We're setting up research scanners for 300 mm wafers, one here and the rest at partner labs, and we need the dual wafer stage for them. One stage gets its wafer loaded and measured while the other is exposed, then they trade places. We'll build five a year. They're for experiments, so people will be working on them every week in a clean, dry lab.

Each stage carries one standard wafer, 0.775 mm thick and 128 g. The lens column wants the wafer's top face 747 mm above the floor. Each stage must travel at least 500 mm across and 1,250 mm along, and get its whole wafer under the lens on the centre line. I want 1 m/s, bursts of 2 g and a swap within 3.5 s. Once there, the wafer needs trimming in all six directions, by at least ±0.8 mm sideways and ±0.4 mm in height. Interferometers on the scanner's own frame read it from the side and need a 45° face for height. The loading robot needs 8 mm under the wafer. The column stands on the same floor, so keep the sideways push on the floor under 600 N while scanning and swapping. A stop at full speed mustn't break anything or let a wafer go.

You get 2.4 m across by 2.65 m along, and 3.1 t at most. It has to roll out sideways without a crane. The supply is 380 V three-phase, 10.64 kW continuous, plus 6 bar air, vacuum and cooling water at 3 bar. Our own machining and welding shop builds it. They can't work glass-ceramic or silicon carbide, and large sheets have to be deburred by hand.

**Design reasoning**

**What the brief asks of the forces**

I estimate 62 kg for a floating stage, 29 kg of it the wafer table, and 25 kg for the cable carriage and slide beside it. At 2 g (19.6 m/s²) the stage needs 1.22 kN, and stage and carriage together push back with 87 × 19.6 = 1.7 kN. The floor may see 600 N.

**1. Letting two stages pass**

Two gantries on shared rails are the usual layout, but each beam spans the full width, so they can't pass. I choose a planar motor: coils in each stage float over one field of magnets, with no beam. The stages pass at 320 mm either side of the centre line, with 60 mm between their bumpers.

Travel is 550 mm across (220 beyond the centre line, 330 outward) and ±700 mm along. The coils reach 187 mm from the stage's centre, so they need 517 × 887 mm of field each way. The magnets cover 560 × 900 mm, on a platen of 1200 × 1960 mm.

**2. Keeping the recoil off the floor**

A fixed platen would pass all 1.7 kN to the floor. So the platen is the top of a balance mass of about 1,570 kg, free to recoil ±30 mm on air. One stage can move about 600 mm alone before the mass has gone 30 mm (30 × 1,744 / 87). At half the body's mass that falls to about 330 mm, little more than a wafer's width.

- Four porous graphite pads carry 17.1 kN, or 4.3 kN each. Over a 184 mm face that is 1.6 bar, from a 5 bar supply.
- Three geared servos with 60 mm cranks bring the mass back. At 12 N m each gives 200 N.
- In a swap the two forces cancel but their moment doesn't. Passing 850 mm in 1.4 s takes 1.8 m/s² and about 130 N m. Two cranks, with pins 1.53 m apart, hold 306 N m.
- Switches trip at 30 mm. Four rubber-sleeved posts and two buffered forks stop the mass at 32 mm.

**3. The magnet field and the floating carrier**

The field has 630 main and 1,188 sideways magnets on a 40 mm pitch. They are bonded to ten steel tiles on a 29 mm back iron, under a 1 mm cover of 316 stainless. The magnets' seats are milled into tiles of 560 × 360 mm, so the 1.9 m back iron needs only grinding and holes.

Each carrier holds twelve flat coils in a phenolic housing, which carries no eddy currents, 1.5 mm above the cover. The carrier is aluminium, hollowed underneath for a potted stainless water pipe. On a stop it lands on four PTFE skids with 0.5 mm left under the housing.

**4. Taking the cables off the stage**

Twenty cables and tubes hung on the stage would pull on it all the time. A carriage on each long side of the mass carries them instead. Its two arms guide a slide that follows the stage in X, and only slack jumpers cross. A ball joint in a soft rubber cushion ties slide to carrier: at 30 N/mm, a lag of 0.1 mm costs 3 N.

**5. Trimming the wafer without touching it**

The table floats over the carrier, ±1 mm sideways and ±0.5 mm in height. Four flat coils push it sideways, and three voice coils lift and tilt it. The voice coils give 20 N each, far short of the table's 285 N. Three gravity compensators therefore carry 95 N each: 60 N from air at 5.3 bar under a 12 mm plunger and 35 N from ring magnets. Four acetal stops end the motion at 1.45 mm sideways and 0.95 mm vertically.

The table is ribbed aluminium, nickel-plated, with mirror sides and a 45° mirror bar. Glass-ceramic would be steadier, but the shop can't work it.

**6. What each axis needs and has**

| Axis | Needs | Has |
|---|---|---|
| Hover | 608 N | 950 N rated |
| Coarse X, Y | 1.22 kN + about 85 N eddy drag | 1.5 kN peak |
| Carriage, linear motor | 490 N + up to 100 N drag on the slide | 750 N peak |
| Slide, belt servo | 100 N + up to 100 N drag | 470 N peak |
| Fine X, Y | 29 × 19.6 = 570 N | 660 N peak |
| Jacks | about 4.2 kN each | 10 kN rated |

The planar motor and the fine motors are the tightest, both at 2.3 g.

**7. Stopping at full speed**

At 1.1 m/s, with the motors off, an overrun in Y brings about 54 J to one 80 J absorber, and in X about 42 J to two of 30 J. The safety relay has the amplifiers brake and land the stages, then drops two contactors 0.5 s later. The vacuum valves stay open without current, so the wafers stay held.

**8. Base, rolling and services**

The base is welded from S235 box tube on four levelling feet. Two fixed rollers sit under the left beam and two screw jacks with castors at the right corners. The rollers carry about 950 kg each, of 2,000 kg allowed. All wheels roll across the machine.

A side box holds amplifiers, relay and valves. A splash wall with a drain and a leak sensor separates its water fittings from the electrics. Cables and tubes run through a rolling loop in a trough beside the base, then a wide loop from carriage to slide.

**How the shop makes it**

At five a year nothing repays a mould or a die.

- Base: saw and drill the tube, weld, then grind the inner beams' tops level.
- Balance mass: plasma-cut and ground plate, screwed together.
- Carriers, arms, slides, tables and chucks: milled 6061 aluminium. Pockets have corner radii that a cutter can leave.
- Posts, pins, poles and plungers: turned. Surfaces facing 15 µm air films are ground, and the flat ones lapped.
- Box and trays: laser-cut and folded sheet.
- Deburr large sheets and plates by hand before coating.
- Bought: magnets, coils, guides, motors, air bearings, absorbers, amplifiers and connectors.

**Assembly**

1. Weld and level the base; add troughs, lands, drift drives, posts and pads.
2. Fit corner housings, jacks and side box.
3. Lower the bolted mass onto its pads. Set their ball studs from the side.
4. Screw down back iron and tiles. Lower the main magnets with a screw jig, then the sideways ones; add the cover.
5. Fit side rails, carriages, arms and slides.
6. Build each carrier aside and tie it to its slide.
7. Fit lift coils, lift pins and compensators in the carrier. Close each fine motor on the bench, with jacking screws against the magnets' 530 N. Set it on the carrier's dowels; add table and chuck.
8. Lay cables and hoses, test the stop circuit, then levitate.

For service, the table, the fine motor and the coil plate come off upward.

**Check against the brief**

- Wafer height: met, 746.8 mm at a 1.5 mm gap, and 747 mm when hovering 0.2 mm higher.
- Travel: met, 550 × 1,400 mm, with the whole wafer under the lens.
- Speed and acceleration: 1.1 m/s and 2.3 g calculated; to be tested.
- Swap: 3.1 s planned (0.8 out, 1.4 past, 0.9 in); to be tested.
- Trim: met, ±1 mm and ±0.5 mm. At ±0.8 mm in X and Y together, 0.5 mrad of tilt and turn still fits.
- Interferometer faces: the sides and the 45° face are there; their flatness is to be tested.
- Robot gap: met, 9 mm, or 8.5 mm with the table at its highest.
- Floor push: 516 N with all three cranks at rated torque and 30°. Their peak is three times that, so the amplifier is set to hold their current to the rated value. To be tested.
- Stop at full speed: not met yet, and to be tested. The absorbers are sized for an overrun with the motors off, but the tether pin may bend, and where two stages meet, a solid acetal bumper strikes the other's bumper or, mostly, its bare arm. The bumpers must give way softly enough for two stages meeting head-on, 87 × 1.1² = 105 J, and the arms must bear that push; the bumpers' depth has to be worked out and takes room between the arms.
- Floor space: met, 2,165 × 2,380 mm over handles, jack brackets and docking blocks, or 2,190 mm across with the left cable loop at its furthest.
- Mass: met, 2,750 kg estimated.
- Weekly work in a clean lab: emergency stop, the lead for the scanner's enclosure interlock and 30 mA trip are drawn. Safe distances and tools for the magnets' field have to be worked out, and the dust from guides, belts and cables measured at the wafer.
- Rolling out: to be tested; on an even floor rollers and jacks are within their ratings. Over a sill the machine can stand on three wheels, with about 850 kg on one castor, 8.3 kN on the jack above it and 1,530 kg on one roller. Castors for 800 kg, jacks for 8 kN and rollers for 1,500 kg would all fall short, so they are rated for 1,200 kg, 10 kN and 2,000 kg. The castors' wheels are steel, like the rollers.
- Supply: to be tested. The ratings add up to 2 × 4 + 2 × 1.2 + 0.24 = 10.64 kW, all there is, without the amplifiers' losses. Hovering with rated X and Y takes 3.3 kW a stage, so the planar amplifiers' continuous limit must be set below 4 kW to make room. The compensators have an air port of their own. Two regulators, packed with each machine, go into the air lines ahead of it and set their 5.3 bar and the pads' 5 bar; they aren't in the model yet.

Weak spots I still have to settle:

- Aluminium grows: 0.1 K moves the wafer's edge by 0.35 µm. This is a stage for experiments, not for production overlay; what overlay they need has still to be asked.
- A long move by one stage alone must run at reduced acceleration until the cranks are proven to brake the mass on the way. At 1.1 m/s the sum allows it: 87 × 1.1 / 200 = 0.48 s, in which the mass goes about 14 mm.
- In a Y overrun the bumper meets the arm pads at 4 mm. The hole round the tether pin is a slot with 6 mm free each way along Y, since with 3 mm the pin would meet metal first. But from 86 mm outside the centre line inward, the stage's middle lies beyond the pads' ends, so it also turns about them and may still load the pin. In the last 16 mm of inward travel the bumper is past the pads, and the pin may bend. In an X overrun all of the stage's push, about 2 kN, goes through that pin. Arms and pads must reach further inward, by a length to be worked out against the room the other stage needs. The pin and its joint must be made thick enough for those 2 kN and for the harder knock when the slide stops first and the stage runs through the slack, which I have yet to calculate.
- Water, air and vacuum paths are untried. The 6 mm water tubes are the narrow place: in their 4 mm bore 2 l/min costs about 0.26 bar a metre, or 2 bar over some 8 m there and back. So at 3 bar a stage's two coolers share little more than the 2 l/min meant for the fine coils alone, and whether that cools both at full power must be measured before release. With 3.3 kW from the coarse coils and 160 W from the fine ones, 2 l/min warms by about 25 K; if that is too much, the tubes must be wider.

The model below still has the old tether pin and joint, arms and bumpers. I won't release it for building until all of them are changed, because a stop could break the stage.

design.py (build123d, millimetres) builds the pieces and their assembly, and ends with product, the parts list, where each made piece names the folder of its shop programs. Part 1 of 5:

FILE: design.py
"""Dual wafer stage for a 300 mm lithography scanner: two levitated stages over one balance mass."""

import functools
import math
from collections import defaultdict, namedtuple
from types import SimpleNamespace as Sizes

from build123d import *


X, Y, Z = Vector(1, 0, 0), Vector(0, 1, 0), Vector(0, 0, 1)
BOTH = (-1, 1)
PLAY = 0.05  # a side, in guides and bonded seats
FILM = 0.015  # of air, in the gravity compensator's bearings

# ---------------------------------------------------------------- Sizes: base
BASE = Sizes(under=140, top=340, h=200, ground=0.5)  # the inner beams' tops are ground level after welding
FOOT = Sizes(d=125, top=100, h=80, rim=6, x=750, stud=24, stud_l=130, stud_in=32)
FOOT_PLATE = Sizes(l=140, w=80, t=20)
END_BEAM = Sizes(l=1800, w=120, wall=12, r=18, y=990)
LONG_BEAM = Sizes(w=200, wall=16, r=24, x=460)
OUTRIGGER = Sizes(x=(-735, 1055), w=80, h=40, wall=6, r=9, y=(-600, -220, -60, 600))
TROUGH = Sizes(l=1760, w=150, h=40, wall=4, x=660, grommet=25)
PAD = Sizes(d=200, face=184, face_t=8, h=40, x=430, y=560, film=0.01, ball=20, socket=10, grooves=(20, 45, 70), groove=4)
LAND = Sizes(w=280, l=320, t=19.5)
DRIVE_PLATE = Sizes(l=960, w=200, t=20, y=825)
DRIFT_HEAD = Sizes(d=80, l=85, pilot=60, pilot_h=3, circle=70, shaft=20, shaft_l=40, servo=60, servo_l=110, key=6, key_h=2.5, key_l=28)
CRANK = Sizes(throw=60, w=44, t=18, z=362, pin=12, shank=10)
SLIDER = Sizes(w=44, t=20, z=382, bearing=24, bearing_w=6, tight=0.02)
LIMITER = Sizes(d=40, h=92, sleeve=60, sleeve_h=30, x=290, free=32)
TARGET = Sizes(w=60, h=25, x=-390, y=-860, sensor=40)
CROSS_WAYS, SIGNAL_WAYS, WAY_Z = (150, 190), (62, 85), 235  # cable holes in the beams
FRONT = END_BEAM.y + END_BEAM.w / 2
INSIDE = END_BEAM.y - END_BEAM.w / 2
SEAT_Z = BASE.top - BASE.ground

# ---------------------------------------------------------------- Sizes: corner units and the front beam's fittings
CORNER = Sizes(x=480, l=470, t=45, z=150, h=220, back=370, lid=3, end=15)
CORNER_COVER = Sizes(l=200, w=184, t=8, x=655, y=998, screws=78)
CORNER_STRIP = Sizes(l=270, h=38, t=12)
DOCK = Sizes(x=617, z=303, flange_l=195, flange_h=112, flange_t=12, l=134, h=76, deep=86, sunk=3, ball=36, sensor=(56, -20))
CHEEK = Sizes(l=100, h=165, t=15, nose=30)
JACK = Sizes(x=1005, y=1020, span=150, head=15, d=62, h=170, flange=84, nose=40, rod=20, wheel=75, axle=220, stroke=205, drop=55)  # lifts the feet 22 clear; the rear one stands lower
ROLLER = Sizes(d=100, w=60, y=745, clear=3, plate=(135, 110), t=10, holes=(105, 80), cheek=8, axle=25)
FORK = Sizes(x=-405, z=476, l=294, h=92, t=15, jaw=36, deep=70, jaw_h=82, buffer=20, pad=3)
FINGER = Sizes(w=104, h=100, t=20, z=280, tongue=24, top=220)
ENCODER = Sizes(l=144, w=104, h=76, x=12, y=982, grid=100, look=900)
DISTRIBUTOR = Sizes(w=36, h=80, x=(-185, 255), y=-985, inlets=(22, 54), outlet=38)
AIR_BLOCK = Sizes(w=56, t=35, h=92, x=449, z=184)
CABLE_STRIP = Sizes(l=790, h=25, t=5, x=75, z=322)
FACE = FRONT + CORNER.t
CORNER_END = CORNER.x + CORNER.l
CORNER_TOP = CORNER.z + CORNER.h
FORK_GAP = FINGER.tongue / 2 + LIMITER.free

# ---------------------------------------------------------------- Sizes: side box
BOX = Sizes(w=335, h=208, t=2, r=2, x=907.5, y=(-670, -150, 670), end=10, grommet=26)
FAN = Sizes(w=120, t=38, holes=105, y=(-385, -255), z=105)
HANDLE = Sizes(span=120, d=10, out=40, y=(-95, 305))
HINGE = Sizes(l=75, leaf=22, t=2, knuckle=7, inset=100, rivet=4, pitch=26, line=13)
PORTS = Sizes(y=58, dy=95, dz=65, t=40)
MANIFOLD_W = PORTS.dy + 35
SOCKET = Sizes(w=50, h=56, y=(385, 500, 610))
AIR_OUTLETS = ((-129, 22), (-129, 50))
AMPLIFIER = Sizes(w=110, l=230, h=165)
VALVE = Sizes(l=56, w=18, h=34, port=18, x=885)
AIR_GUARD = Sizes(x=845, y=(-106, -128))
WET = Sizes(deep=110, t=2, seam=3, drain=(968, 1004), drain_y=(88, 120), vacuum_way=(820, 10), breakout=(900, 105, 90))
BREAKER = Sizes(w=72, l=85, h=70)
RELAY = Sizes(w=100, l=45, h=112)

# ---------------------------------------------------------------- Sizes: balance mass
PLATEN = Sizes(w=1200, l=1960, top=610, cover=1)
BAND = Sizes(t=20, h=50, pitch=80, screws=20)
TILE = Sizes(l=560, w=360, t=5.5, across=2, along=5, pole=40, seat=1.5, screws=((-260, -20, 220), (-120, 120)), pins=(-220, 180))
MAIN_MAGNET, SIDE_MAGNET = Sizes(w=38, h=16, r=5), Sizes(l=38, w=18, h=14)
COVER_BAR = Sizes(l=1150, w=50, h=20, y=933)
IRON = Sizes(t=29)
BODY = Sizes(under=380, floor=430, top=560, plate=20, bed=19.5, wall=29.5, wall_h=149.5, notch=680, leg=90, ribs=(-480, -198, 198, 480), pitch=66)
BUSH = Sizes(d=56, w=100, h=78, t=20, thread=20, x=375, z=490, screws=(38, 28))  # its flange lies behind the plate
STOP_BLOCK = Sizes(l=140, h=76, t=46, x=595, z=503, absorber=40, relief=22, recess=6, notch=30)
# The absorbers begin where the travel ends. At 1.1 m/s, Y brings 54 J to one of 80 J, and X 42 J to two of 30 J: 2.2 kN either way
END_ABSORBER = Sizes(d=25, thread=18, nut=32, barrel=60, rod=8, stroke=25, cap=20, cap_h=7, knob=(18, 12))
ARM_ABSORBER = Sizes(d=16, thread=24, nut=19, barrel=57, rod=5, stroke=20, cap=13, cap_h=8, knob=None)
RAIL_15 = Sizes(w=15, h=15, block_w=34, block_l=61, high=28, under=4.3, holes=26)
RAIL_12 = Sizes(w=12, h=8, block_w=27, block_l=45, high=13, under=3, holes=20)
SIDE_RAIL = Sizes(l=1920, z=(442, 487), pitch=120, blocks=175, pins=440, proud=3.5)
DOWEL = Sizes(d=6, l=16)
DRIFT_RAIL = Sizes(l=160, pitch=60)
TRACK = Sizes(l=310, count=6, screws=150, w=46, t=10, z=533, forcer=260, gap=1)
INNER_L = PLATEN.l - 2 * BODY.plate
RIB_H = BODY.top - BODY.floor - BODY.bed
SCALE_Z = sum(SIDE_RAIL.z) / 2
END_REACH, ARM_REACH = (size.barrel + size.stroke + size.cap_h for size in (END_ABSORBER, ARM_ABSORBER))

# ---------------------------------------------------------------- Sizes: cable carriage and slide (x outward from the platen's middle)
STAGES = {"A": Sizes(side=-1, x=310, y=-510), "B": Sizes(side=1, x=325, y=370)}
TRAVEL = Sizes(x=(-220, 330), y=700, land=-1, rise=2, tilt=0.2, pitch=(-0.28, 0.12), fine=1, focus=0.5, level=0.2, pins=10, crank=30)  # of the tilts, the controller uses 2 and 1 mrad
CARRIAGE = Sizes(x=PLATEN.w / 2 + RAIL_15.high, t=15, l=510, z=424, h=182)
BRACKET = Sizes(x=625, l=175, h=150, t=15, tip=32, heel=66, dowels=(-38, -70), screws=(-20, -88, -138))
ARM = Sizes(x=80, l=825, w=48, belt_l=880, belt_w=76, y=252, z=616, h=32, rail=268, rail_x=492.5, rail_l=769, overhang=63)
TUNNEL = Sizes(y=280, w=18, h=24, slot=10)  # the absorbers lie in it, inside each arm
PEG = Sizes(l=20, t=8, z=622)  # reaches down through the tunnel's slot
ARM_PAD = Sizes(l=500, h=24, t=3)
BELT = Sizes(x=(120, 910), y=305, z=651, w=16, t=2.2, d=37.4, teeth=24, pitch=5, squeeze=0.1, eccentric=2.5, sleeve=17, sleeve_h=24)
BELT_HEAD = Sizes(d=40, l=40, pilot=26, pilot_h=2, circle=34, shaft=10, shaft_l=26, servo=40, servo_l=95, key=3, key_h=1.2, key_l=17)
TRAY = Sizes(x=604, l=270, w=490, t=4, r=4, z=390, h=134, peak=110)
LOOP = Sizes(count=20, pitch=16, d=15, grey=range(13, 18), start=630, under=401.5, over=658.5, out=897)
CHAIN = Sizes(x=(622, 644, 666, 688), d=16, under=159, over=375, fixed=-10, spare=730, drop=440, box=(-25, 120), box_w=108, box_h=30, wall=11, clamp=12, clamp_h=31)
LOOP_PAD = Sizes(w=12, t=3, squeeze=0.6)
SPACER = Sizes(w=29, t=10, end=20)
HANGER = Sizes(y=232, t=10, w=24, block=5, screws=11)
SHUTTLE = Sizes(x=713.5, y=-490, rail=770, foot=(28, 36, 6), post=(25, 10), spacer=8, screws=13)
TRUNK_CONNECTOR = Sizes(l=100, w=24, h=22, y=57, z=364)
GALLERY = Sizes(x=(9, 27), h=25, slot=60)
SLIDE_STOP = Sizes(l=24, y=(-22, 12), ear=-15, screws=13)
SLIDE = Sizes(x=325, l=222, w=490, z=626, h=40, wall=14, floor=4, sill=7, window=362, blocks=(46, 179), nose=18, spine=32, cover=430)
STRIP = Sizes(w=20, l=96, h=32, x=153, y=96)
SHOE = Sizes(w=32, l=62, t=8)
CLAMP = Sizes(l=50, t=15, foot=24, jaw=4, jaw_h=15)
TETHER = Sizes(x=308, z=654, lug=40, under=646, top=658, cushion=32, ledge=3.5, slack=(6, 3), pin=16)  # slack along Y and X
BALL_JOINT = Sizes(bore=8, d=16, inner=8, outer=5, ball=13)  # GE8, ISO 12240-1
ARM_TOP = ARM.z + ARM.h
SHOE_Z = ARM_TOP + RAIL_12.high
CLAMP_X = sum(SLIDE.blocks) / 2
STOPS_X = [SLIDE.x + x + CLAMP_X + way * (PEG.l / 2 + ARM_REACH + SLIDE_STOP.l / 2) for x, way in zip(TRAVEL.x, BOTH)]
LOOP_W = LOOP.count * LOOP.pitch + 4
LOOP_R = (LOOP.over - LOOP.under) / 2
CHAIN_X = sum(CHAIN.x) / len(CHAIN.x)
CHAIN_R = (CHAIN.over - CHAIN.under) / 2
POST_Z = BASE.under + TROUGH.wall + RAIL_12.high + SHUTTLE.foot[2]
TERMINAL_WAYS = (-212, -192, 202, 186)
TRUNK = Sizes(z=250, y={"A": (170, 215, 260), "B": (600, 560, 520)})

# ---------------------------------------------------------------- Sizes: coarse and fine stage (from the stage's middle)
CARRIER = Sizes(l=580, w=490, z=626, h=34, floor=11, bumper=10, skirt=46, room_x=(-245, 276), room_w=424)
HOUSING = Sizes(l=550, w=464, t=14.5, skid=24, skid_t=5, skid_at=(150, 210))
COIL = Sizes(l=210, w=53, t=13, slot=10, pitch=53.3, group=(80, 107), lead=178)
INSULATOR = Sizes(w=390, t=0.5)
PIPE = Sizes(d=8, wall=1, r=18.5, runs=10, turn=150, end=302)
BED = Sizes(deep=8.5, rib=5, spine=26, spine_x=(-160, 258), boss=10)
HALL = Sizes(w=36, l=56, t=1.6, x=232, y=105, floor=2)
GAP_PROBES = ((235, 0), (-225, 190), (-225, -190))
COIL_PLATE = Sizes(x=(-279.7, 290), w=469.4, t=10)  # flush with the bumpers
DECK_SLOT = Sizes(l=26, w=11, x=-255, y=135, floor=4)
DECK_X, DECK_DOWEL = (-262, 283), 165  # its screws and dowels
FINE_PIPE = Sizes(d=6, wall=1, r=14, groove=7, side=107.5, lobe=160, port=22, jog=30, tee=95)
FINE_COIL = Sizes(l=150, w=70, slot=14, at=(105, 150))
FINE_MAGNET = Sizes(l=110, w=30, t=6, apart=42, gap=1.5)
YOKE = Sizes(l=190, upper_l=200, w=78, t=5, posts=174, post=8, spigot=6.5)
TABLE_STOP = Sizes(d=16, flange=20, side=1.45, end=0.95)
LIFT = Sizes(cup=72, bore=62, h=30, roof=8, magnet=45, magnet_h=12, pole=8, coil=57, coil_in=50, coil_h=14, former=9, screws=17)
LIFTS = ((-200, -40), (237, -170), (237, 170))
COMPENSATORS = ((-76, 0), (38, -72), (38, 72))  # round the table's centre of mass
KEY_SEAT = Sizes(w=46, l=76, t=5.5, sunk=0.5, ports=31, groove=1)
KEY = Sizes(d=42, t=7, tongue=12, deep=3, feed=4)
VACUUM = Sizes(port=(0, -90), way=(-2, -72), clamp=(100, 124))
POT = Sizes(h=56.5, stem=12, bush=22, bush_l=35, ring=36, ring_in=28, inner=25, ring_h=12, collar=32, ledge=41, free=1, pin=9, bore=5.5)
AIR_BALL = Sizes(r=15, under=5, seat=36, seat_h=17)
SEAT_CAP = Sizes(d=62, bore=46, roof=4, pilot=5)
PINS = Sizes(r=64, d=3, z=639, l=106, ring_t=4, actuator=94)
MOVER = Sizes(x=(-236, 277), w=424, t=10, z=675, r=16)
TABLE = Sizes(l=480, w=440, h=55, corner=18, skin=5, rib=6, trim=45, sensor=30, sensor_t=10, sensor_at=(186, 170))
RIBS_X, RIBS_Y = (-232, -140, -40, 76, 140, 232), (-212, -128, -36, 36, 128, 212)  # under the table
CHUCK = Sizes(d=330, t=6, wafer=300, wafer_t=0.775, pitch=6, land=0.5, relief=0.3, vented=(53, 71), screws=50)
MIRROR = Sizes(l=420, w=50, h=50, slope=45)
PROBE_AT, DETECTOR_AT = (125, 95), (204, 95)
AIR_LINES, POWER_LINES, SIGNAL_LINES = (-37, 37), (109, 137, -109, -137, 81, -81), (56, -56)
POWER_PLUG, SIGNAL_PLUG = Sizes(d=26, l=62, cable=11), Sizes(d=19, l=55, cable=9)
TUBE, TUBE_WAYS = 6, (12, 22, 32, 42)
JUMPER_Z = 647.5
FLOOR_Z = CARRIER.z + CARRIER.floor
DECK_Z = CARRIER.z + CARRIER.h
HOUSING_Z = CARRIER.z - HOUSING.t
PIPE_Z = CARRIER.z + BED.deep / 2
PIPE_Y = (PIPE.runs - 1) * PIPE.r
FINE_PIPE_Z = DECK_Z + FINE_PIPE.groove / 2
KEY_Z = FLOOR_Z - KEY_SEAT.sunk + KEY_SEAT.t + FILM
POT_Z = KEY_Z + KEY.t + FILM
TABLE_Z = MOVER.z + MOVER.t
CHUCK_Z = TABLE_Z + TABLE.h
UPPER_YOKE_Z = DECK_Z + COIL_PLATE.t + FINE_MAGNET.gap + FINE_MAGNET.t
LOWER_YOKE_Z = DECK_Z - FINE_MAGNET.gap - FINE_MAGNET.t - YOKE.t
PIVOT_Z = 713  # the centres of the spherical air bearings
MARK_Z = CHUCK_Z + CHUCK.t + CHUCK.wafer_t  # the alignment marks lie in the wafer's top face

# ---------------------------------------------------------------- Sizes: threads and screws
G14 = 13.157  # G1/4, ISO 228
PG13 = 20.4  # Pg 13.5, DIN 40430
PITCH = {3: 0.5, 4: 0.7, 5: 0.8, 6: 1, 8: 1.25, 10: 1.5, 12: 1.75, G14: 1.337, 16: 1.5, 20: 2.5, PG13: 1.411, 24: 3, 25: 1.5}
CORE = {3: 2.5, 4: 3.3, 5: 4.2, 6: 5, 8: 6.8, 10: 8.5, 12: 10.2, G14: 11.8, 16: 14.5, 20: 17.5, PG13: 19, 24: 21, 25: 23.5}
CLEAR = {3: 3.4, 4: 4.5, 5: 5.5, 6: 6.6, 8: 9, 10: 11, 12: 13.5, G14: 14, 24: 25}
COUNTERBORE = {3: 6.5, 4: 8, 5: 10, 6: 11, 8: 15, 10: 18, 12: 20}
HEX_KEY = {3: 2.5, 4: 3, 5: 4, 6: 5, 8: 6, 10: 8, 12: 10}
SMALL_KEY = {3: 2, 4: 2.5, 5: 3, 6: 4, 8: 5, 10: 6}
CAP_HEAD = {3: 5.5, 4: 7, 5: 8.5, 6: 10, 8: 13, 10: 16, 12: 18}
STANDARD = {"Screw": "ISO4762", "Button screw": "ISO7380", "Flat screw": "ISO10642", "Set screw": "ISO4026"}
POINT = 0.3  # height of a 118 degree drill point, in diameters
STUDS = {  # thread and threaded length of the bought parts that screw in
    "Foot stud": (FOOT.stud, FOOT.stud_l), "Ball stud": (24, 48), "Dock ball": (10, 14), "Hose fitting": (G14, 9), "Air fitting": (5, 4),
    "Cable clip": (5, 8), "Tube tee": (5, 8), "Tube union": (5, 8), "Dock sensor": (8, 16),
    "End absorber": (END_ABSORBER.d, END_ABSORBER.thread), "Arm absorber": (ARM_ABSORBER.d, ARM_ABSORBER.thread),
    "Twin fitting": (G14, 9), "Bulkhead union": (G14, 9), "Air elbow": (5, 4), "Air plug": (5, 4), "Tube elbow": (5, 8), "Earth stud": (5, 8), "Signal socket": (16, 10),
    "Tether pin": (6, 11), "Stage socket": (PG13, 10), "Cable gland": (16, 9), "Gap probe": (8, 18), "Height probe": (8, 12), "Position detector": (8, 12),
}


# ---------------------------------------------------------------- Patterns
def row(count, pitch, middle=0):
    return [middle + (k - (count - 1) / 2) * pitch for k in range(count)]


def pair(offset, middle=0):
    return row(2, 2 * offset, middle)


def grid(*axes):
    """Every combination of the given values; a single number stands for itself."""
    points = [()]
    for values in axes:
        points = [(*p, v) for p in points for v in (values if isinstance(values, (list, tuple)) else [values])]
    return points


def ring(radius, count, start=0, *rest):
    angles = [math.radians(start + 360 * k / count) for k in range(count)]
    return [(radius * math.cos(a), radius * math.sin(a), *rest) for a in angles]


def pinwheel(x, y, z=0):
    return [Rot(Z=90 * k) * Pos(x, y, z) for k in range(4)]


def strand(y):
    """The nearest of the wide loop's cables."""
    return min(row(LOOP.count, LOOP.pitch), key=lambda v: abs(v - y))


def chequer(columns, rows, odd=False):
    """Every second square of a board with the magnets' pole pitch."""
    return [(x, y) for i, x in enumerate(row(columns, TILE.pole)) for j, y in enumerate(row(rows, TILE.pole)) if (i + j) % 2 == odd]


def legs_of(stage):
    """The ending of each gravity compensator's names, and its place."""
    return zip((stage, f"2 {stage}", f"3 {stage}"), COMPENSATORS)


def facing(point, way, along=None):
    """A place whose z axis points that way."""
    return Location(Plane(origin=point, x_dir=along or (Y if abs(way.X) > 0.5 else X), z_dir=way))


def point_of(place, point):
    return (place * Pos(*point)).position


def way_of(place, way):
    return point_of(place, way) - place.position


# ---------------------------------------------------------------- Where every copy stands, and what screws it to what
Copy = namedtuple("Copy", "name body at")
Fixing = namedtuple("Fixing", "copy owner held into")
COPIES = defaultdict(list)
FIXINGS = []


def put(piece, body, *places):
    for at in places:
        COPIES[piece].append(Copy(f"{piece}-{len(COPIES[piece]) + 1}", body, at))


def piece_of(copy):
    return copy.name.rpartition("-")[0]


def thread_of(piece):
    return STUDS[piece] if piece in STUDS else tuple(map(int, piece.rpartition(" M")[2].split("x")))


def fasten(held, into, screw, way, seats, only=None, through=(), along=None):
    """Screws through each copy of held; seats are where their heads bear, in its coordinates, and way is where the heads look."""
    for k, owner in enumerate(COPIES[held]):
        for seat in seats if only is None or k in only else ():
            put(screw, owner.body, owner.at * facing(seat, way, along))
            FIXINGS.append(Fixing(COPIES[screw][-1], owner.name, () if held == into else (held, *through), into.split(", ")))


def screw_in(part, into, way, seats, only=None, through=(), along=None):
    """Parts with a threaded stud, in tapped holes of each copy of into."""
    first = len(FIXINGS)
    fasten(into, into, part, way, seats, only, along=along)
    FIXINGS[first:] = [f._replace(held=through, owner=None) for f in FIXINGS[first:]]


ENDS = (Rot(), Rot(Z=180))
CORNERS = [(end, hand) for end in ENDS for hand in (1, -1)]
BEAM_Z = BASE.under + BASE.h / 2
PAD_Z = SEAT_Z + LAND.t + PAD.film
DRIFTS = (Pos(0, -DRIVE_PLATE.y), Rot(Z=180) * Pos(0, -DRIVE_PLATE.y), Rot(Z=90))
COIL_LEADS = [p for y in pair(COIL.pitch / 2, COIL.group[1]) for p in pinwheel(COIL.lead, y)]
LEAD_WAYS = [tuple(p.position)[:2] for p in COIL_LEADS] + grid(pair(HALL.x), pair(HALL.y))
RAIL_PINS = grid(row(5, SIDE_RAIL.pins), SIDE_RAIL.z[0] - (RAIL_15.w + DOWEL.d) / 2)
FLUID_STRANDS = [strand(y) for y in (*AIR_LINES, *pair(PIPE_Y))]  # vacuum, air, water out and in
JACKS = [Pos(JACK.x, -JACK.y), Pos(JACK.x, JACK.y, -JACK.drop)]

# Welded base on four levelling feet
put("End beam", "base", *[end * Pos(0, -END_BEAM.y, BEAM_Z) for end in ENDS])
put("Long beam", "base", *[Pos(x, 0, BEAM_Z) for x in pair(LONG_BEAM.x)])
put("Cross beam", "base", *[Pos(0, y, BEAM_Z) for y in pair(PAD.y)])
put("Outrigger", "base", *[Pos(0, y, BASE.under - OUTRIGGER.h / 2) for y in OUTRIGGER.y])
for x, y in grid(pair(FOOT.x), pair(END_BEAM.y)):
    put("Foot", "base", Pos(x, y))
    put("Foot plate", "base", Pos(x, y, BASE.under - FOOT_PLATE.t))
    put("Lock nut", "base", facing((x, y, BASE.under - FOOT_PLATE.t), -Z))
    put("Foot stud", "base", Pos(x, y, FOOT.h - FOOT.stud_in + FOOT.stud_l))
put("Trough", "base", *[Pos(x, 0, BASE.under) for x in pair(TROUGH.x)])
put("Trough grommet", "base", *[Pos(x, CHAIN.drop, BASE.under) for x in pair(CHAIN.x[0])])
fasten("Trough", "Outrigger", "Button screw M6x10", Z, grid(pair(25), OUTRIGGER.y[::3], TROUGH.wall))

# Air bearings, drift drives and limiters under the balance mass
for x, y in grid(pair(PAD.x), pair(PAD.y)):
    put("Land", "base", Pos(x, y, SEAT_Z))
    put("Pad body", "mass", Pos(x, y, PAD_Z) * Rot(Z=180 * (x > 0)))
    put("Pad face", "mass", Pos(x, y, PAD_Z))
    put("Lock nut", "mass", facing((x, y, BODY.floor), -Z))
    put("Ball stud", "mass", Pos(x, y, BODY.floor + 25))
fasten("Land", "Long beam", "Screw M10x35", Z, grid(pair(30), pair(145), LAND.t))
screw_in("Air fitting", "Pad body", X, [(PAD.d / 2 - 2, 0, 20)])
DRIVE_PLATE_HOLES = grid(pair(LONG_BEAM.x - 10), pair(60))
put("Drive plate", "base", *[Pos(0, y, SEAT_Z) for y in (*pair(DRIVE_PLATE.y), 0)])
fasten("Drive plate", "Long beam", "Screw M10x35", Z, [(x, y, DRIVE_PLATE.t) for x, y in DRIVE_PLATE_HOLES])
for n, drift in enumerate(DRIFTS, 1):
    pin = drift * Pos(0, CRANK.throw) * Rot(Z=90)
    put("Drift motor", "base", drift * Pos(0, 0, SEAT_Z))
    put("Drift shaft", f"crank {n}", drift * Pos(0, 0, SEAT_Z))
    put("Crank", f"crank {n}", drift * Pos(0, 0, CRANK.z))
    put("Crank pin", f"crank {n}", pin * Pos(0, 0, CRANK.z + CRANK.t))
    put("Crank bearing inner", f"crank {n}", pin * Pos(0, 0, SLIDER.z))
    put("Crank bearing outer", f"slider {n}", pin * Pos(0, 0, SLIDER.z))
    put("Slider", f"slider {n}", pin * Pos(0, 0, SLIDER.z))
    put("Drift block", f"slider {n}", pin * facing((0, 0, BODY.floor), -Z))
    put("Drift rail", "mass", pin * facing((0, 0, BODY.floor), -Z))
fasten("Drive plate", "Drift motor", "Screw M6x20", Z, ring(DRIFT_HEAD.circle / 2, 4, 45, 12))
screw_in("Set screw M5x8", "Crank", X, [(DRIFT_HEAD.shaft / 2 + DRIFT_HEAD.key_h + 8, 0, CRANK.t / 2)])
fasten("Slider", "Drift block", "Screw M4x20", -Z, grid(pair(RAIL_15.holes / 2), pair(RAIL_15.holes / 2), SLIDER.t - 15))
for x, y in grid(pair(LIMITER.x), pair(DRIVE_PLATE.y)):
    put("Limiter post", "base", Pos(x, y, SEAT_Z + DRIVE_PLATE.t))
    put("Limiter sleeve", "base", Pos(x, y, SEAT_Z + DRIVE_PLATE.t + LIMITER.h - LIMITER.sleeve_h))
fasten("Limiter post", "Drive plate", "Screw M12x110", Z, [(0, 0, LIMITER.h)])
# Each overtravel switch looks down on a steel target, and drops out over its edge, 2 before the limiters
for end in ENDS:
    put("Switch target", "base", end * Pos(TARGET.x, TARGET.y, SEAT_Z + DRIVE_PLATE.t))
    put("Overtravel switch", "mass", end * Pos(TARGET.x, TARGET.y, BODY.floor))
fasten("Switch target", "Drive plate", "Flat screw M6x35", Z, [(s * 19, s * 19, TARGET.h - 0.3) for s in BOTH])
fasten("Overtravel switch", "Floor plate", "Screw M4x30", -Z, [(s * 14, s * 14, -22) for s in BOTH])

# Corner housings with their docking blocks
PLATES = "Corner plate right, Corner plate left"
for end, hand in CORNERS:
    flip = Rot(Y=0 if hand > 0 else 180)
    turn = Rot(Z=0 if hand > 0 else 180)
    put("Corner plate right" if hand > 0 else "Corner plate left", "base", end * Pos(hand * CORNER.x, -FRONT, CORNER.z))
    put("Corner back", "base", end * Pos(hand * (CORNER_END - CORNER.back / 2), -INSIDE, BEAM_Z))
    put("Corner lid", "base", end * Pos(hand * CORNER.x, -FACE, CORNER_TOP + CORNER.lid / 2) * flip)
    top = CORNER_TOP - JACK.drop * (end is ENDS[1] and hand < 0)
    put("Corner end", "base", end * Pos(hand * CORNER_END, -JACK.y, top - CHEEK.h / 2) * flip)
    put("Jack cheek", "base", *[end * Pos(hand * CORNER_END, y, top) * turn for y in pair(hand * (JACK.span - CHEEK.t) / 2, -JACK.y)])
    put("Corner strip", "base", end * Pos(hand * (CORNER.x + CORNER_STRIP.l / 2), -FACE, CORNER.z + 4 + CORNER_STRIP.h / 2))
    put("Dock flange", "base", end * Pos(hand * DOCK.x, -FACE, DOCK.z))
    put("Dock block", "base", end * Pos(hand * DOCK.x, -FACE - DOCK.flange_t + DOCK.sunk, DOCK.z))
for name, hand in (("Corner plate right", 1), ("Corner plate left", -1)):
    fasten(name, "End beam", "Screw M10x45", -Y, [(hand * x, -33, z) for x, z in ((90, 150), (185, 150), (80, 30), (348, 30))])
fasten("Corner back", "End beam", "Screw M10x45", Y, grid(pair(110), 33, 0))
CHEEK_SCREWS = row(3, 67, -CHEEK.h / 2)
fasten("Corner end", PLATES, "Screw M8x20", X, grid(6, JACK.y - FRONT - 15, pair(22) + pair(46)))
fasten("Jack cheek", "Corner end", "Screw M6x30", -Y, grid(CORNER.end / 2, -CHEEK.t / 2, CHEEK_SCREWS), only=(0, 2, 4, 6))
fasten("Jack cheek", "Corner end", "Screw M6x30", Y, grid(CORNER.end / 2, CHEEK.t / 2, CHEEK_SCREWS), only=(1, 3, 5, 7))
LID_SCREWS = [(40, 22), (440, 22), (130, 198), (440, 198)]
fasten("Corner lid", PLATES + ", Corner back", "Button screw M5x12", Z, [(*p, CORNER.lid / 2) for p in LID_SCREWS], only=(0, 2))
fasten("Corner lid", PLATES + ", Corner back", "Button screw M5x12", -Z, [(*p, -CORNER.lid / 2) for p in LID_SCREWS], only=(1, 3))
put("Corner cover", "base", *[Pos(CORNER_COVER.x, y, CORNER_TOP + CORNER.lid) for y in pair(CORNER_COVER.y)])
fasten("Corner cover", PLATES + ", Corner back", "Flat screw M5x20", Z, grid(0, pair(CORNER_COVER.screws), CORNER_COVER.t - 0.3), through=("Corner lid",))
fasten("Corner strip", PLATES, "Screw M8x20", -Y, grid(row(3, 108), -4, 0))
fasten("Dock flange", PLATES, "Screw M8x20", -Y, grid(pair(83), -4, pair(40)))
fasten("Dock block", PLATES, "Screw M12x100", -Y, [(0, -72, -10)], through=("Dock flange",))
screw_in("Dock ball", "Dock block", Z, grid(pair(32), -36, DOCK.h / 2))
DOCK_SENSORS = grid(pair(DOCK.sensor[0]), DOCK.sensor[1], -DOCK.h / 2)
screw_in("Dock sensor", "Dock block", -Z, DOCK_SENSORS, only=(1,))

# Transport: the left feet are screwed up until two fixed rollers under the left long beam bear, and the jacks at the right corners lift the other two
for n, y in enumerate(pair(ROLLER.y), 1):
    put("Roller fork", "base", Pos(-LONG_BEAM.x, y, BASE.under))
    put("Roller wheel", f"roller {n}", Pos(-LONG_BEAM.x, y, ROLLER.clear + ROLLER.d / 2))
fasten("Roller fork", "Long beam", "Screw M10x25", -Z, grid(*(pair(size / 2) for size in ROLLER.holes), -ROLLER.t))
for n, jack in enumerate(JACKS, 1):
    put("Jack head", "base", jack * Pos(0, 0, CORNER_TOP))
    put("Jack case", "base", jack * Pos(0, 0, CORNER_TOP + JACK.head))
    put("Jack rod", f"jack {n}", jack * Pos(0, 0, JACK.axle + 45))
    put("Castor fork", f"jack {n}", jack * Pos(0, 0, JACK.axle))
    put("Castor wheels", f"castor {n}", jack * Pos(0, 0, JACK.axle))
fasten("Jack head", "Jack cheek", "Screw M6x30", Z, grid((-28, 0, 28), pair((JACK.span - CHEEK.t) / 2), JACK.head))
fasten("Jack case", "Jack head", "Screw M8x25", Z, grid(pair(33), pair(33), 12))
BUTTON = Sizes(x=860, z=285)  # on the rear face, outside all that moves
put("Stop button", "base", facing((BUTTON.x, FACE, BUTTON.z), Y))
fasten("Stop button", "Corner plate left", "Screw M4x12", Z, grid(0, pair(70), 4))

# Fittings of the end beams
for end in ENDS:
    put("Finger", "base", end * Pos(FORK.x, -FRONT, FINGER.z))
    put("Encoder housing", "base", end * Pos(ENCODER.x, -ENCODER.y, BASE.top))
    put("Grid read head", "base", end * Pos(ENCODER.x, ENCODER.w / 2 - ENCODER.y, BODY.floor - 3))
    put("Grid plate", "mass", end * Pos(ENCODER.x, -ENCODER.look, BODY.floor))
fasten("Finger", "End beam", "Screw M8x25", -Y, grid(row(3, 36), -11, 22))
fasten("Encoder housing", "End beam", "Screw M6x60", Z, grid(pair(62), 0, 48))
fasten("Grid read head", "Encoder housing", "Screw M4x12", Y, grid(pair(28), 5, -30))
put("Distributor", "base", *[Pos(x, DISTRIBUTOR.y, BASE.top) for x in DISTRIBUTOR.x])
fasten("Distributor", "End beam", "Screw M6x60", Z, [(0, 9, 48)])
for way in (X, -X):
    screw_in("Air fitting", "Distributor", way, grid(way.X * DISTRIBUTOR.w / 2, -8, DISTRIBUTOR.outlet))
screw_in("Air fitting", "Distributor", -Y, grid(0, -DISTRIBUTOR.w / 2, DISTRIBUTOR.inlets))
screw_in("Set screw M8x10", "Distributor", Z, [(0, -8, DISTRIBUTOR.h)])
put("Air manifold", "base", Pos(AIR_BLOCK.x, -FRONT, AIR_BLOCK.z))
AIR_PORTS = ((-13, 70), (14, 38))  # x of the upper port and z of the side port that it feeds
fasten("Air manifold", "End beam", "Screw M5x40", -Y, grid(pair(16), -29, 12))
screw_in("Hose fitting", "Air manifold", Z, [(x, -20, AIR_BLOCK.h) for x, z in AIR_PORTS])
screw_in("Hose fitting", "Air manifold", -X, [(-AIR_BLOCK.w / 2, -20, z) for x, z in AIR_PORTS])
put("Cable strip", "base", Pos(CABLE_STRIP.x, -FRONT, CABLE_STRIP.z))
fasten("Cable strip", "End beam", "Button screw M5x12", -Y, grid(row(5, 185), -CABLE_STRIP.t, -4))
CLIPS, CLIP_Z = row(6, 164, -10), 178
TEES = ((-300, 222), (-130, 268), (170, 222), (265, 268))
HOSE_CLIPS = ((-265, 222), (-95, 268), (125, 222), (220, 268))
UNIONS = ((235, 222), (320, 268))
screw_in("Cable clip", "End beam", -Y, [(x, -END_BEAM.w / 2, z - BEAM_Z) for x, z in (*grid(CLIPS, CLIP_Z), *HOSE_CLIPS)], only=(0,))
screw_in("Tube elbow", "End beam", -Y, [(x, -END_BEAM.w / 2, z - BEAM_Z) for x, z in TEES[:2]], only=(0,))
screw_in("Tube tee", "End beam", -Y, [(x, -END_BEAM.w / 2, z - BEAM_Z) for x, z in TEES[2:]], only=(0,))
screw_in("Tube union", "End beam", -Y, [(x, -END_BEAM.w / 2, z - BEAM_Z) for x, z in UNIONS], only=(0,))
screw_in("Button screw M5x12", "End beam", -Y, grid(row(3, 36, 356), -END_BEAM.w / 2, 297 - BEAM_Z), only=(0,))  # spare holes, plugged

# Side box: a drive section with fans, and a service section with the ports
TUBS = "Drive tub, Service tub"
box = Pos(BOX.x, 0, BASE.under)
put("Drive tub", "base", box)
put("Service tub", "base", box)
BOX_ENDS = [y + s * BOX.end / 2 for a, b in zip(BOX.y, BOX.y[1:]) for y, s in ((a, 1), (b, -1))]
HINGES_Y = [y + s * HINGE.inset for a, b in zip(BOX.y, BOX.y[1:]) for y, s in ((a, 1), (b, -1))]
HINGE_RIVETS = {"lid": (Z, grid(-HINGE.line, row(3, HINGE.pitch), HINGE.t)), "tub": (X, grid(HINGE.t, row(3, HINGE.pitch), -HINGE.line))}
for hinge in (box * Pos(BOX.w / 2, y, BOX.h + BOX.t) for y in HINGES_Y):
    put("Lid hinge", "base", hinge)
    put("Rivet", "base", *[hinge * facing(p, way) for way, seats in HINGE_RIVETS.values() for p in seats])
put("Socket end", "base", box * Pos(0, BOX_ENDS[0], BOX.t))
put("Inner end", "base", *[box * Pos(0, y, BOX.t) for y in BOX_ENDS[1:3]])
put("Vent end", "base", box * Pos(0, BOX_ENDS[3], BOX.t))
for tub, lid, ends, rests in (("Drive tub", "Drive lid", BOX_ENDS[:2], OUTRIGGER.y[:2]), ("Service tub", "Service lid", BOX_ENDS[2:], OUTRIGGER.y[2:])):
    put(lid, "base", box * Pos(0, 0, BOX.h))
    fasten(tub, "Outrigger", "Button screw M6x8", Z, grid((-135, 135) if tub == "Drive tub" else (-135, -10), rests, BOX.t))
    fasten(lid, "Socket end, Inner end, Vent end", "Button screw M4x10", Z, grid(row(3, 140), ends, BOX.t))
for name, way in grid(("Socket end", "Inner end", "Vent end"), (X, -X)):
    screw_in("Button screw M4x10", name, way, grid(way.X * BOX.w / 2, 0, (40, 170)), through=TUBS.split(", "))
screw_in("Bulkhead union", "Socket end", -Y, [(x, -BOX.end / 2, z) for x, z in AIR_OUTLETS])
GLANDS, GLAND_Z = (780, JACK.x), 312
screw_in("Cable gland", "Vent end", Y, [(x - BOX.x, BOX.end / 2, GLAND_Z - BASE.under - BOX.t) for x in GLANDS])
put("Fan", "base", *[box * facing((BOX.w / 2, y, FAN.z), X) for y in FAN.y])
fasten("Drive tub", "Fan", "Button screw M4x10", -X, [p for y in FAN.y for p in grid(BOX.w / 2 - BOX.t, pair(FAN.holes / 2, y), pair(FAN.holes / 2, FAN.z))])
put("Handle", "base", *[box * facing((BOX.w / 2, y, FAN.z), X, Z) for y in HANDLE.y])
fasten("Service tub", "Handle", "Button screw M5x12", -X, grid(BOX.w / 2 - BOX.t, HANDLE.y, pair(HANDLE.span / 2, FAN.z)))
put("Panel socket", "base", *[box * facing((BOX.w / 2 - BOX.t, y, FAN.z), X) for y in SOCKET.y])
fasten("Service tub", "Panel socket", "Button screw M4x10", X, grid(BOX.w / 2, SOCKET.y, pair(SOCKET.h / 2 + 9, FAN.z)))
put("Water manifold", "base", box * Pos(BOX.w / 2 - BOX.t, PORTS.y, FAN.z))
fasten("Service tub", "Water manifold", "Button screw M5x12", X, grid(BOX.w / 2, PORTS.y, pair(PORTS.dz / 2, FAN.z)))
screw_in("Hose fitting", "Water manifold", X, grid(0, pair(PORTS.dy / 2), row(3, PORTS.dz)))
VACUUM_PORT, *PAD_PORTS = grid(-PORTS.t, -PORTS.dy / 2, row(3, PORTS.dz))
screw_in("Hose fitting", "Water manifold", -X, PAD_PORTS)
screw_in("Twin fitting", "Water manifold", -X, [VACUUM_PORT, *grid(-PORTS.t, PORTS.dy / 2, row(3, -PORTS.dz))])
PLUGS, PLUG_Z = row(5, 60), 125
put("Heavy plug", "base", *[box * facing((x, BOX.y[0], PLUG_Z), -Y) for x in PLUGS])
fasten("Heavy plug", "Socket end", "Screw M4x12", Z, grid(pair(16), pair(41.5), 4))  # size 10B housing: holes 32 x 83
put("Grommet", "base", *[facing((BOX.x - BOX.w / 2, y, TRUNK.z), X) for ys in TRUNK.y.values() for y in ys], Pos(*WET.vacuum_way, BASE.under))
# What the box holds
floor = box * Pos(0, 0, BOX.t)
put("Planar amplifier", "base", *[floor * Pos(x, -350) for x in pair(65)])
put("Axis amplifier", "base", floor * Pos(68, 255), floor * Pos(68, 500))
put("Power supply", "base", floor * Pos(-65, -565))
put("Contactor", "base", *[floor * Pos(x, -520) for x in (20, 100)])
put("Safety relay", "base", floor * Pos(55, -595))
put("Breaker", "base", floor * Pos(-105, 400))
put("Vacuum valve", "base", *[floor * Pos(VALVE.x - BOX.x, y) for y in pair(14, PORTS.y - PORTS.dy / 2)])
put("Air guard", "base", *[floor * Pos(AIR_GUARD.x - BOX.x, y) for y in AIR_GUARD.y])
put("Leak sensor", "base", floor * Pos(92, PORTS.y))
put("Splash wall", "base", box * facing((BOX.w / 2 - BOX.t - WET.deep, PORTS.y, FAN.z), X))
for way in (X, -X):
    fasten("Splash wall", "Water manifold", "Button screw M4x10", way, grid(way.X * (MANIFOLD_W / 2 + WET.t), pair(PORTS.dz / 2), WET.deep - 24))
# Contactors, relay and breaker clip onto short top-hat rails, which are drawn as part of them
SHORT, LONG = "Button screw M4x8", "Button screw M4x10"
UNITS = (("Drive tub", "Contactor", 20, LONG), ("Drive tub", "Power supply", 0, SHORT), ("Drive tub", "Planar amplifier", 70, SHORT),
         ("Service tub", "Axis amplifier", 45, SHORT), ("Service tub", "Breaker", 20, LONG), ("Service tub", "Vacuum valve", 2, LONG),
         ("Drive tub", "Safety relay", 12, "Flat screw M3x10"), ("Service tub", "Air guard", 2, LONG), ("Service tub", "Leak sensor", 6, LONG))
for tub, unit, reach, screw in UNITS:
    spots = [c.at.position - box.position for c in COPIES[unit]]
    fasten(tub, unit, screw, -Z, [(p.X + s * 15, p.Y + (s * reach or 30), 0) for p in spots for s in BOTH])

# Balance mass: a bolted body under the back iron and the magnets
put("Floor plate", "mass", Pos(0, 0, BODY.floor))
put("Rib", "mass", *[Pos(x, 0, BODY.top - RIB_H / 2) for x in BODY.ribs])
put("Back iron", "mass", Pos(0, 0, BODY.top))
# Halbach array: main magnets stand at 45 degrees in the tiles' seats, north and south up in turn, with a sideways magnet between each two
TILE_Z, POLES = BODY.top + IRON.t, (TILE.across * TILE.l // TILE.pole, TILE.along * TILE.w // TILE.pole)
for x, (k, y) in grid(row(TILE.across, TILE.l), list(enumerate(row(TILE.along, TILE.w)))):
    tile = Pos(x, y, TILE_Z) * ENDS[k % 2]
    put("Magnet tile", "mass", tile)
    put("Tile dowel", "mass", tile * Pos(TILE.pins[0], 0, -DOWEL.l / 2))
    put("Diamond pin", "mass", tile * Pos(TILE.pins[1], 0))
fasten("Magnet tile", "Back iron", "Screw M6x16", Z, grid(*TILE.screws, TILE.t))
put("Main magnet", "mass", *[Pos(x, y, TILE_Z + TILE.t - TILE.seat) * Rot(Z=45) for x, y in chequer(*POLES)])
for odd, turn in ((False, -45), (True, 45)):
    put("Side magnet", "mass", *[Pos(x, y, TILE_Z + TILE.t) * Rot(Z=turn) for x, y in chequer(POLES[0] - 1, POLES[1] - 1, odd)])
put("Cover bar", "mass", *[Pos(0, y, TILE_Z) for y in pair(COVER_BAR.y)])
put("Platen cover", "mass", Pos(0, 0, PLATEN.top - PLATEN.cover))
for end in ENDS:
    face = end * Pos(0, -PLATEN.l / 2)
    fork = face * Pos(FORK.x, -FORK.t, FORK.z)
    put("End plate", "mass", face * Pos(0, 0, BODY.under))
    put("End band", "mass", face * Pos(0, BAND.t / 2, BODY.top + BAND.h / 2))
    put("Lifting bush", "mass", *[face * facing((x, 0, BUSH.z), -Y) for x in pair(BUSH.x)])  # the fork plate covers one, once the mass is set down
    put("Stop block", "mass", face * Pos(STOP_BLOCK.x, 0, STOP_BLOCK.z), face * Pos(-STOP_BLOCK.x, 0, STOP_BLOCK.z) * Rot(Y=180))
    put("Fork plate", "mass", face * Pos(FORK.x, 0, FORK.z))
    put("Fork jaw", "mass", *[fork * Pos(x, 0) for x in pair(FORK_GAP + FORK.buffer + FORK.jaw / 2)])
    put("Fork buffer", "mass", *[fork * Pos(x, 0) for x in pair(FORK_GAP + FORK.buffer / 2)])
    put("Fork pad", "mass", fork)
    put("Switch plug", "mass", fork * Pos(120, 0))
for side in ENDS[::-1]:
    wall = side * Pos(PLATEN.w / 2, 0)
    put("Side wall", "mass", wall * Pos(-BODY.wall / 2, 0, BODY.top - BODY.wall_h / 2))
    put("Side band", "mass", wall * Pos(-BAND.t / 2, 0, BODY.top + BAND.h / 2))
    put("Side rail", "mass", *[wall * facing((0, 0, z), X) for z in SIDE_RAIL.z])
    put("Dowel", "mass", *[wall * facing((SIDE_RAIL.proud - DOWEL.l, y, z), X) for y, z in RAIL_PINS])  # the lower rail is pushed against them
    put("Magnet track", "mass", *[wall * facing((0, y, TRACK.z), X) for y in row(TRACK.count, TRACK.l)])
    put("Tape scale", "mass", wall * facing((0, 0, SCALE_Z), X))
fasten("Floor plate", "Rib", "Screw M10x35", -Z, grid(BODY.ribs, row(3, 700), 0))
fasten("Floor plate", "Drift rail", "Screw M5x25", Z, [tuple(point_of(c.at, (x, 0, 0)))[:2] + (BODY.bed,) for c in COPIES["Drift rail"] for x in row(3, DRIFT_RAIL.pitch)])
fasten("Side wall", "Floor plate", "Flat screw M8x45", X, grid(BODY.wall / 2 - 0.3, row(4, 480), BODY.floor + BODY.bed / 2 - BODY.top + BODY.wall_h / 2))
END_ROWS = (88, 138)
fasten("End plate", "Rib", "Flat screw M8x35", -Y, grid(BODY.ribs, 0.3, END_ROWS))
fasten("End plate", "Side wall", "Flat screw M8x35", -Y, grid(pair((PLATEN.w - BODY.wall) / 2), 0.3, (52, STOP_BLOCK.z - BODY.under)))
fasten("End plate", "Lifting bush", "Flat screw M8x35", -Y, [p for x in pair(BUSH.x) for p in grid(pair(BUSH.screws[0], x), 0.3, pair(BUSH.screws[1], BUSH.z - BODY.under))])
# Spare tapped holes of the front plate, plugged
screw_in("Set screw M8x10", "End plate", -Y, grid([*row(5, BODY.pitch), 4 * BODY.pitch], 0, END_ROWS) + grid(pair(18, 385), 0, (15, 35)) + grid(452, 0, pair(36, BUSH.z - BODY.under)), only=(0,))
fasten("Back iron", "Rib", "Flat screw M10x45", Z, grid(BODY.ribs, row(4, 560), IRON.t - 0.3))
fasten("End band", "Back iron", "Button screw M6x30", -Y, grid(row(14, BAND.pitch), -BAND.t / 2, BAND.screws - BAND.h / 2))
fasten("Side band", "Back iron", "Button screw M6x30", X, grid(BAND.t / 2, row(23, BAND.pitch), BAND.screws - BAND.h / 2))
fasten("Stop block", "End plate", "Screw M8x35", -Y, grid((-50, -12), -20, pair(21)))
screw_in("End absorber", "Stop block", Y, [(STOP_BLOCK.absorber, -STOP_BLOCK.relief, 0)])
for n, case in enumerate(COPIES["End absorber"], 1):
    put("End absorber rod", f"Y absorber {n}", case.at)
fasten("Fork plate", "End plate", "Screw M8x20", -Y, grid((-50, 138), -6, pair(32)))
fasten("Fork jaw", "Fork plate", "Screw M8x70", -Y, grid(0, -57, pair(25)))
fasten("Switch plug", "Fork plate", "Screw M4x30", -Y, grid(0, -22, pair(15)))
fasten("Side rail", "Side wall", "Screw M4x16", Z, grid(row(16, SIDE_RAIL.pitch), 0, 9.5))
fasten("Magnet track", "Side wall", "Screw M4x12", Z, grid(pair(TRACK.screws / 2), 0, 5))

# Earth studs, on masked spots of both box sections, the base and the balance mass
screw_in("Earth stud", "Vent end", -Y, [(-148, -BOX.end / 2, 135)])
screw_in("Earth stud", "Socket end", Y, [(-148, BOX.end / 2, 110)])
screw_in("Earth stud", "Vent end", Y, [(-148, BOX.end / 2, 75)])
screw_in("Earth stud", "Long beam", X, [(LONG_BEAM.w / 2, 800, -20)], only=(1,))
screw_in("Earth stud", "Cross beam", Z, [(-60, 0, BASE.h / 2)], only=(1,))
screw_in("Earth stud", "Floor plate", -Z, [(60, PAD.y, 0)])
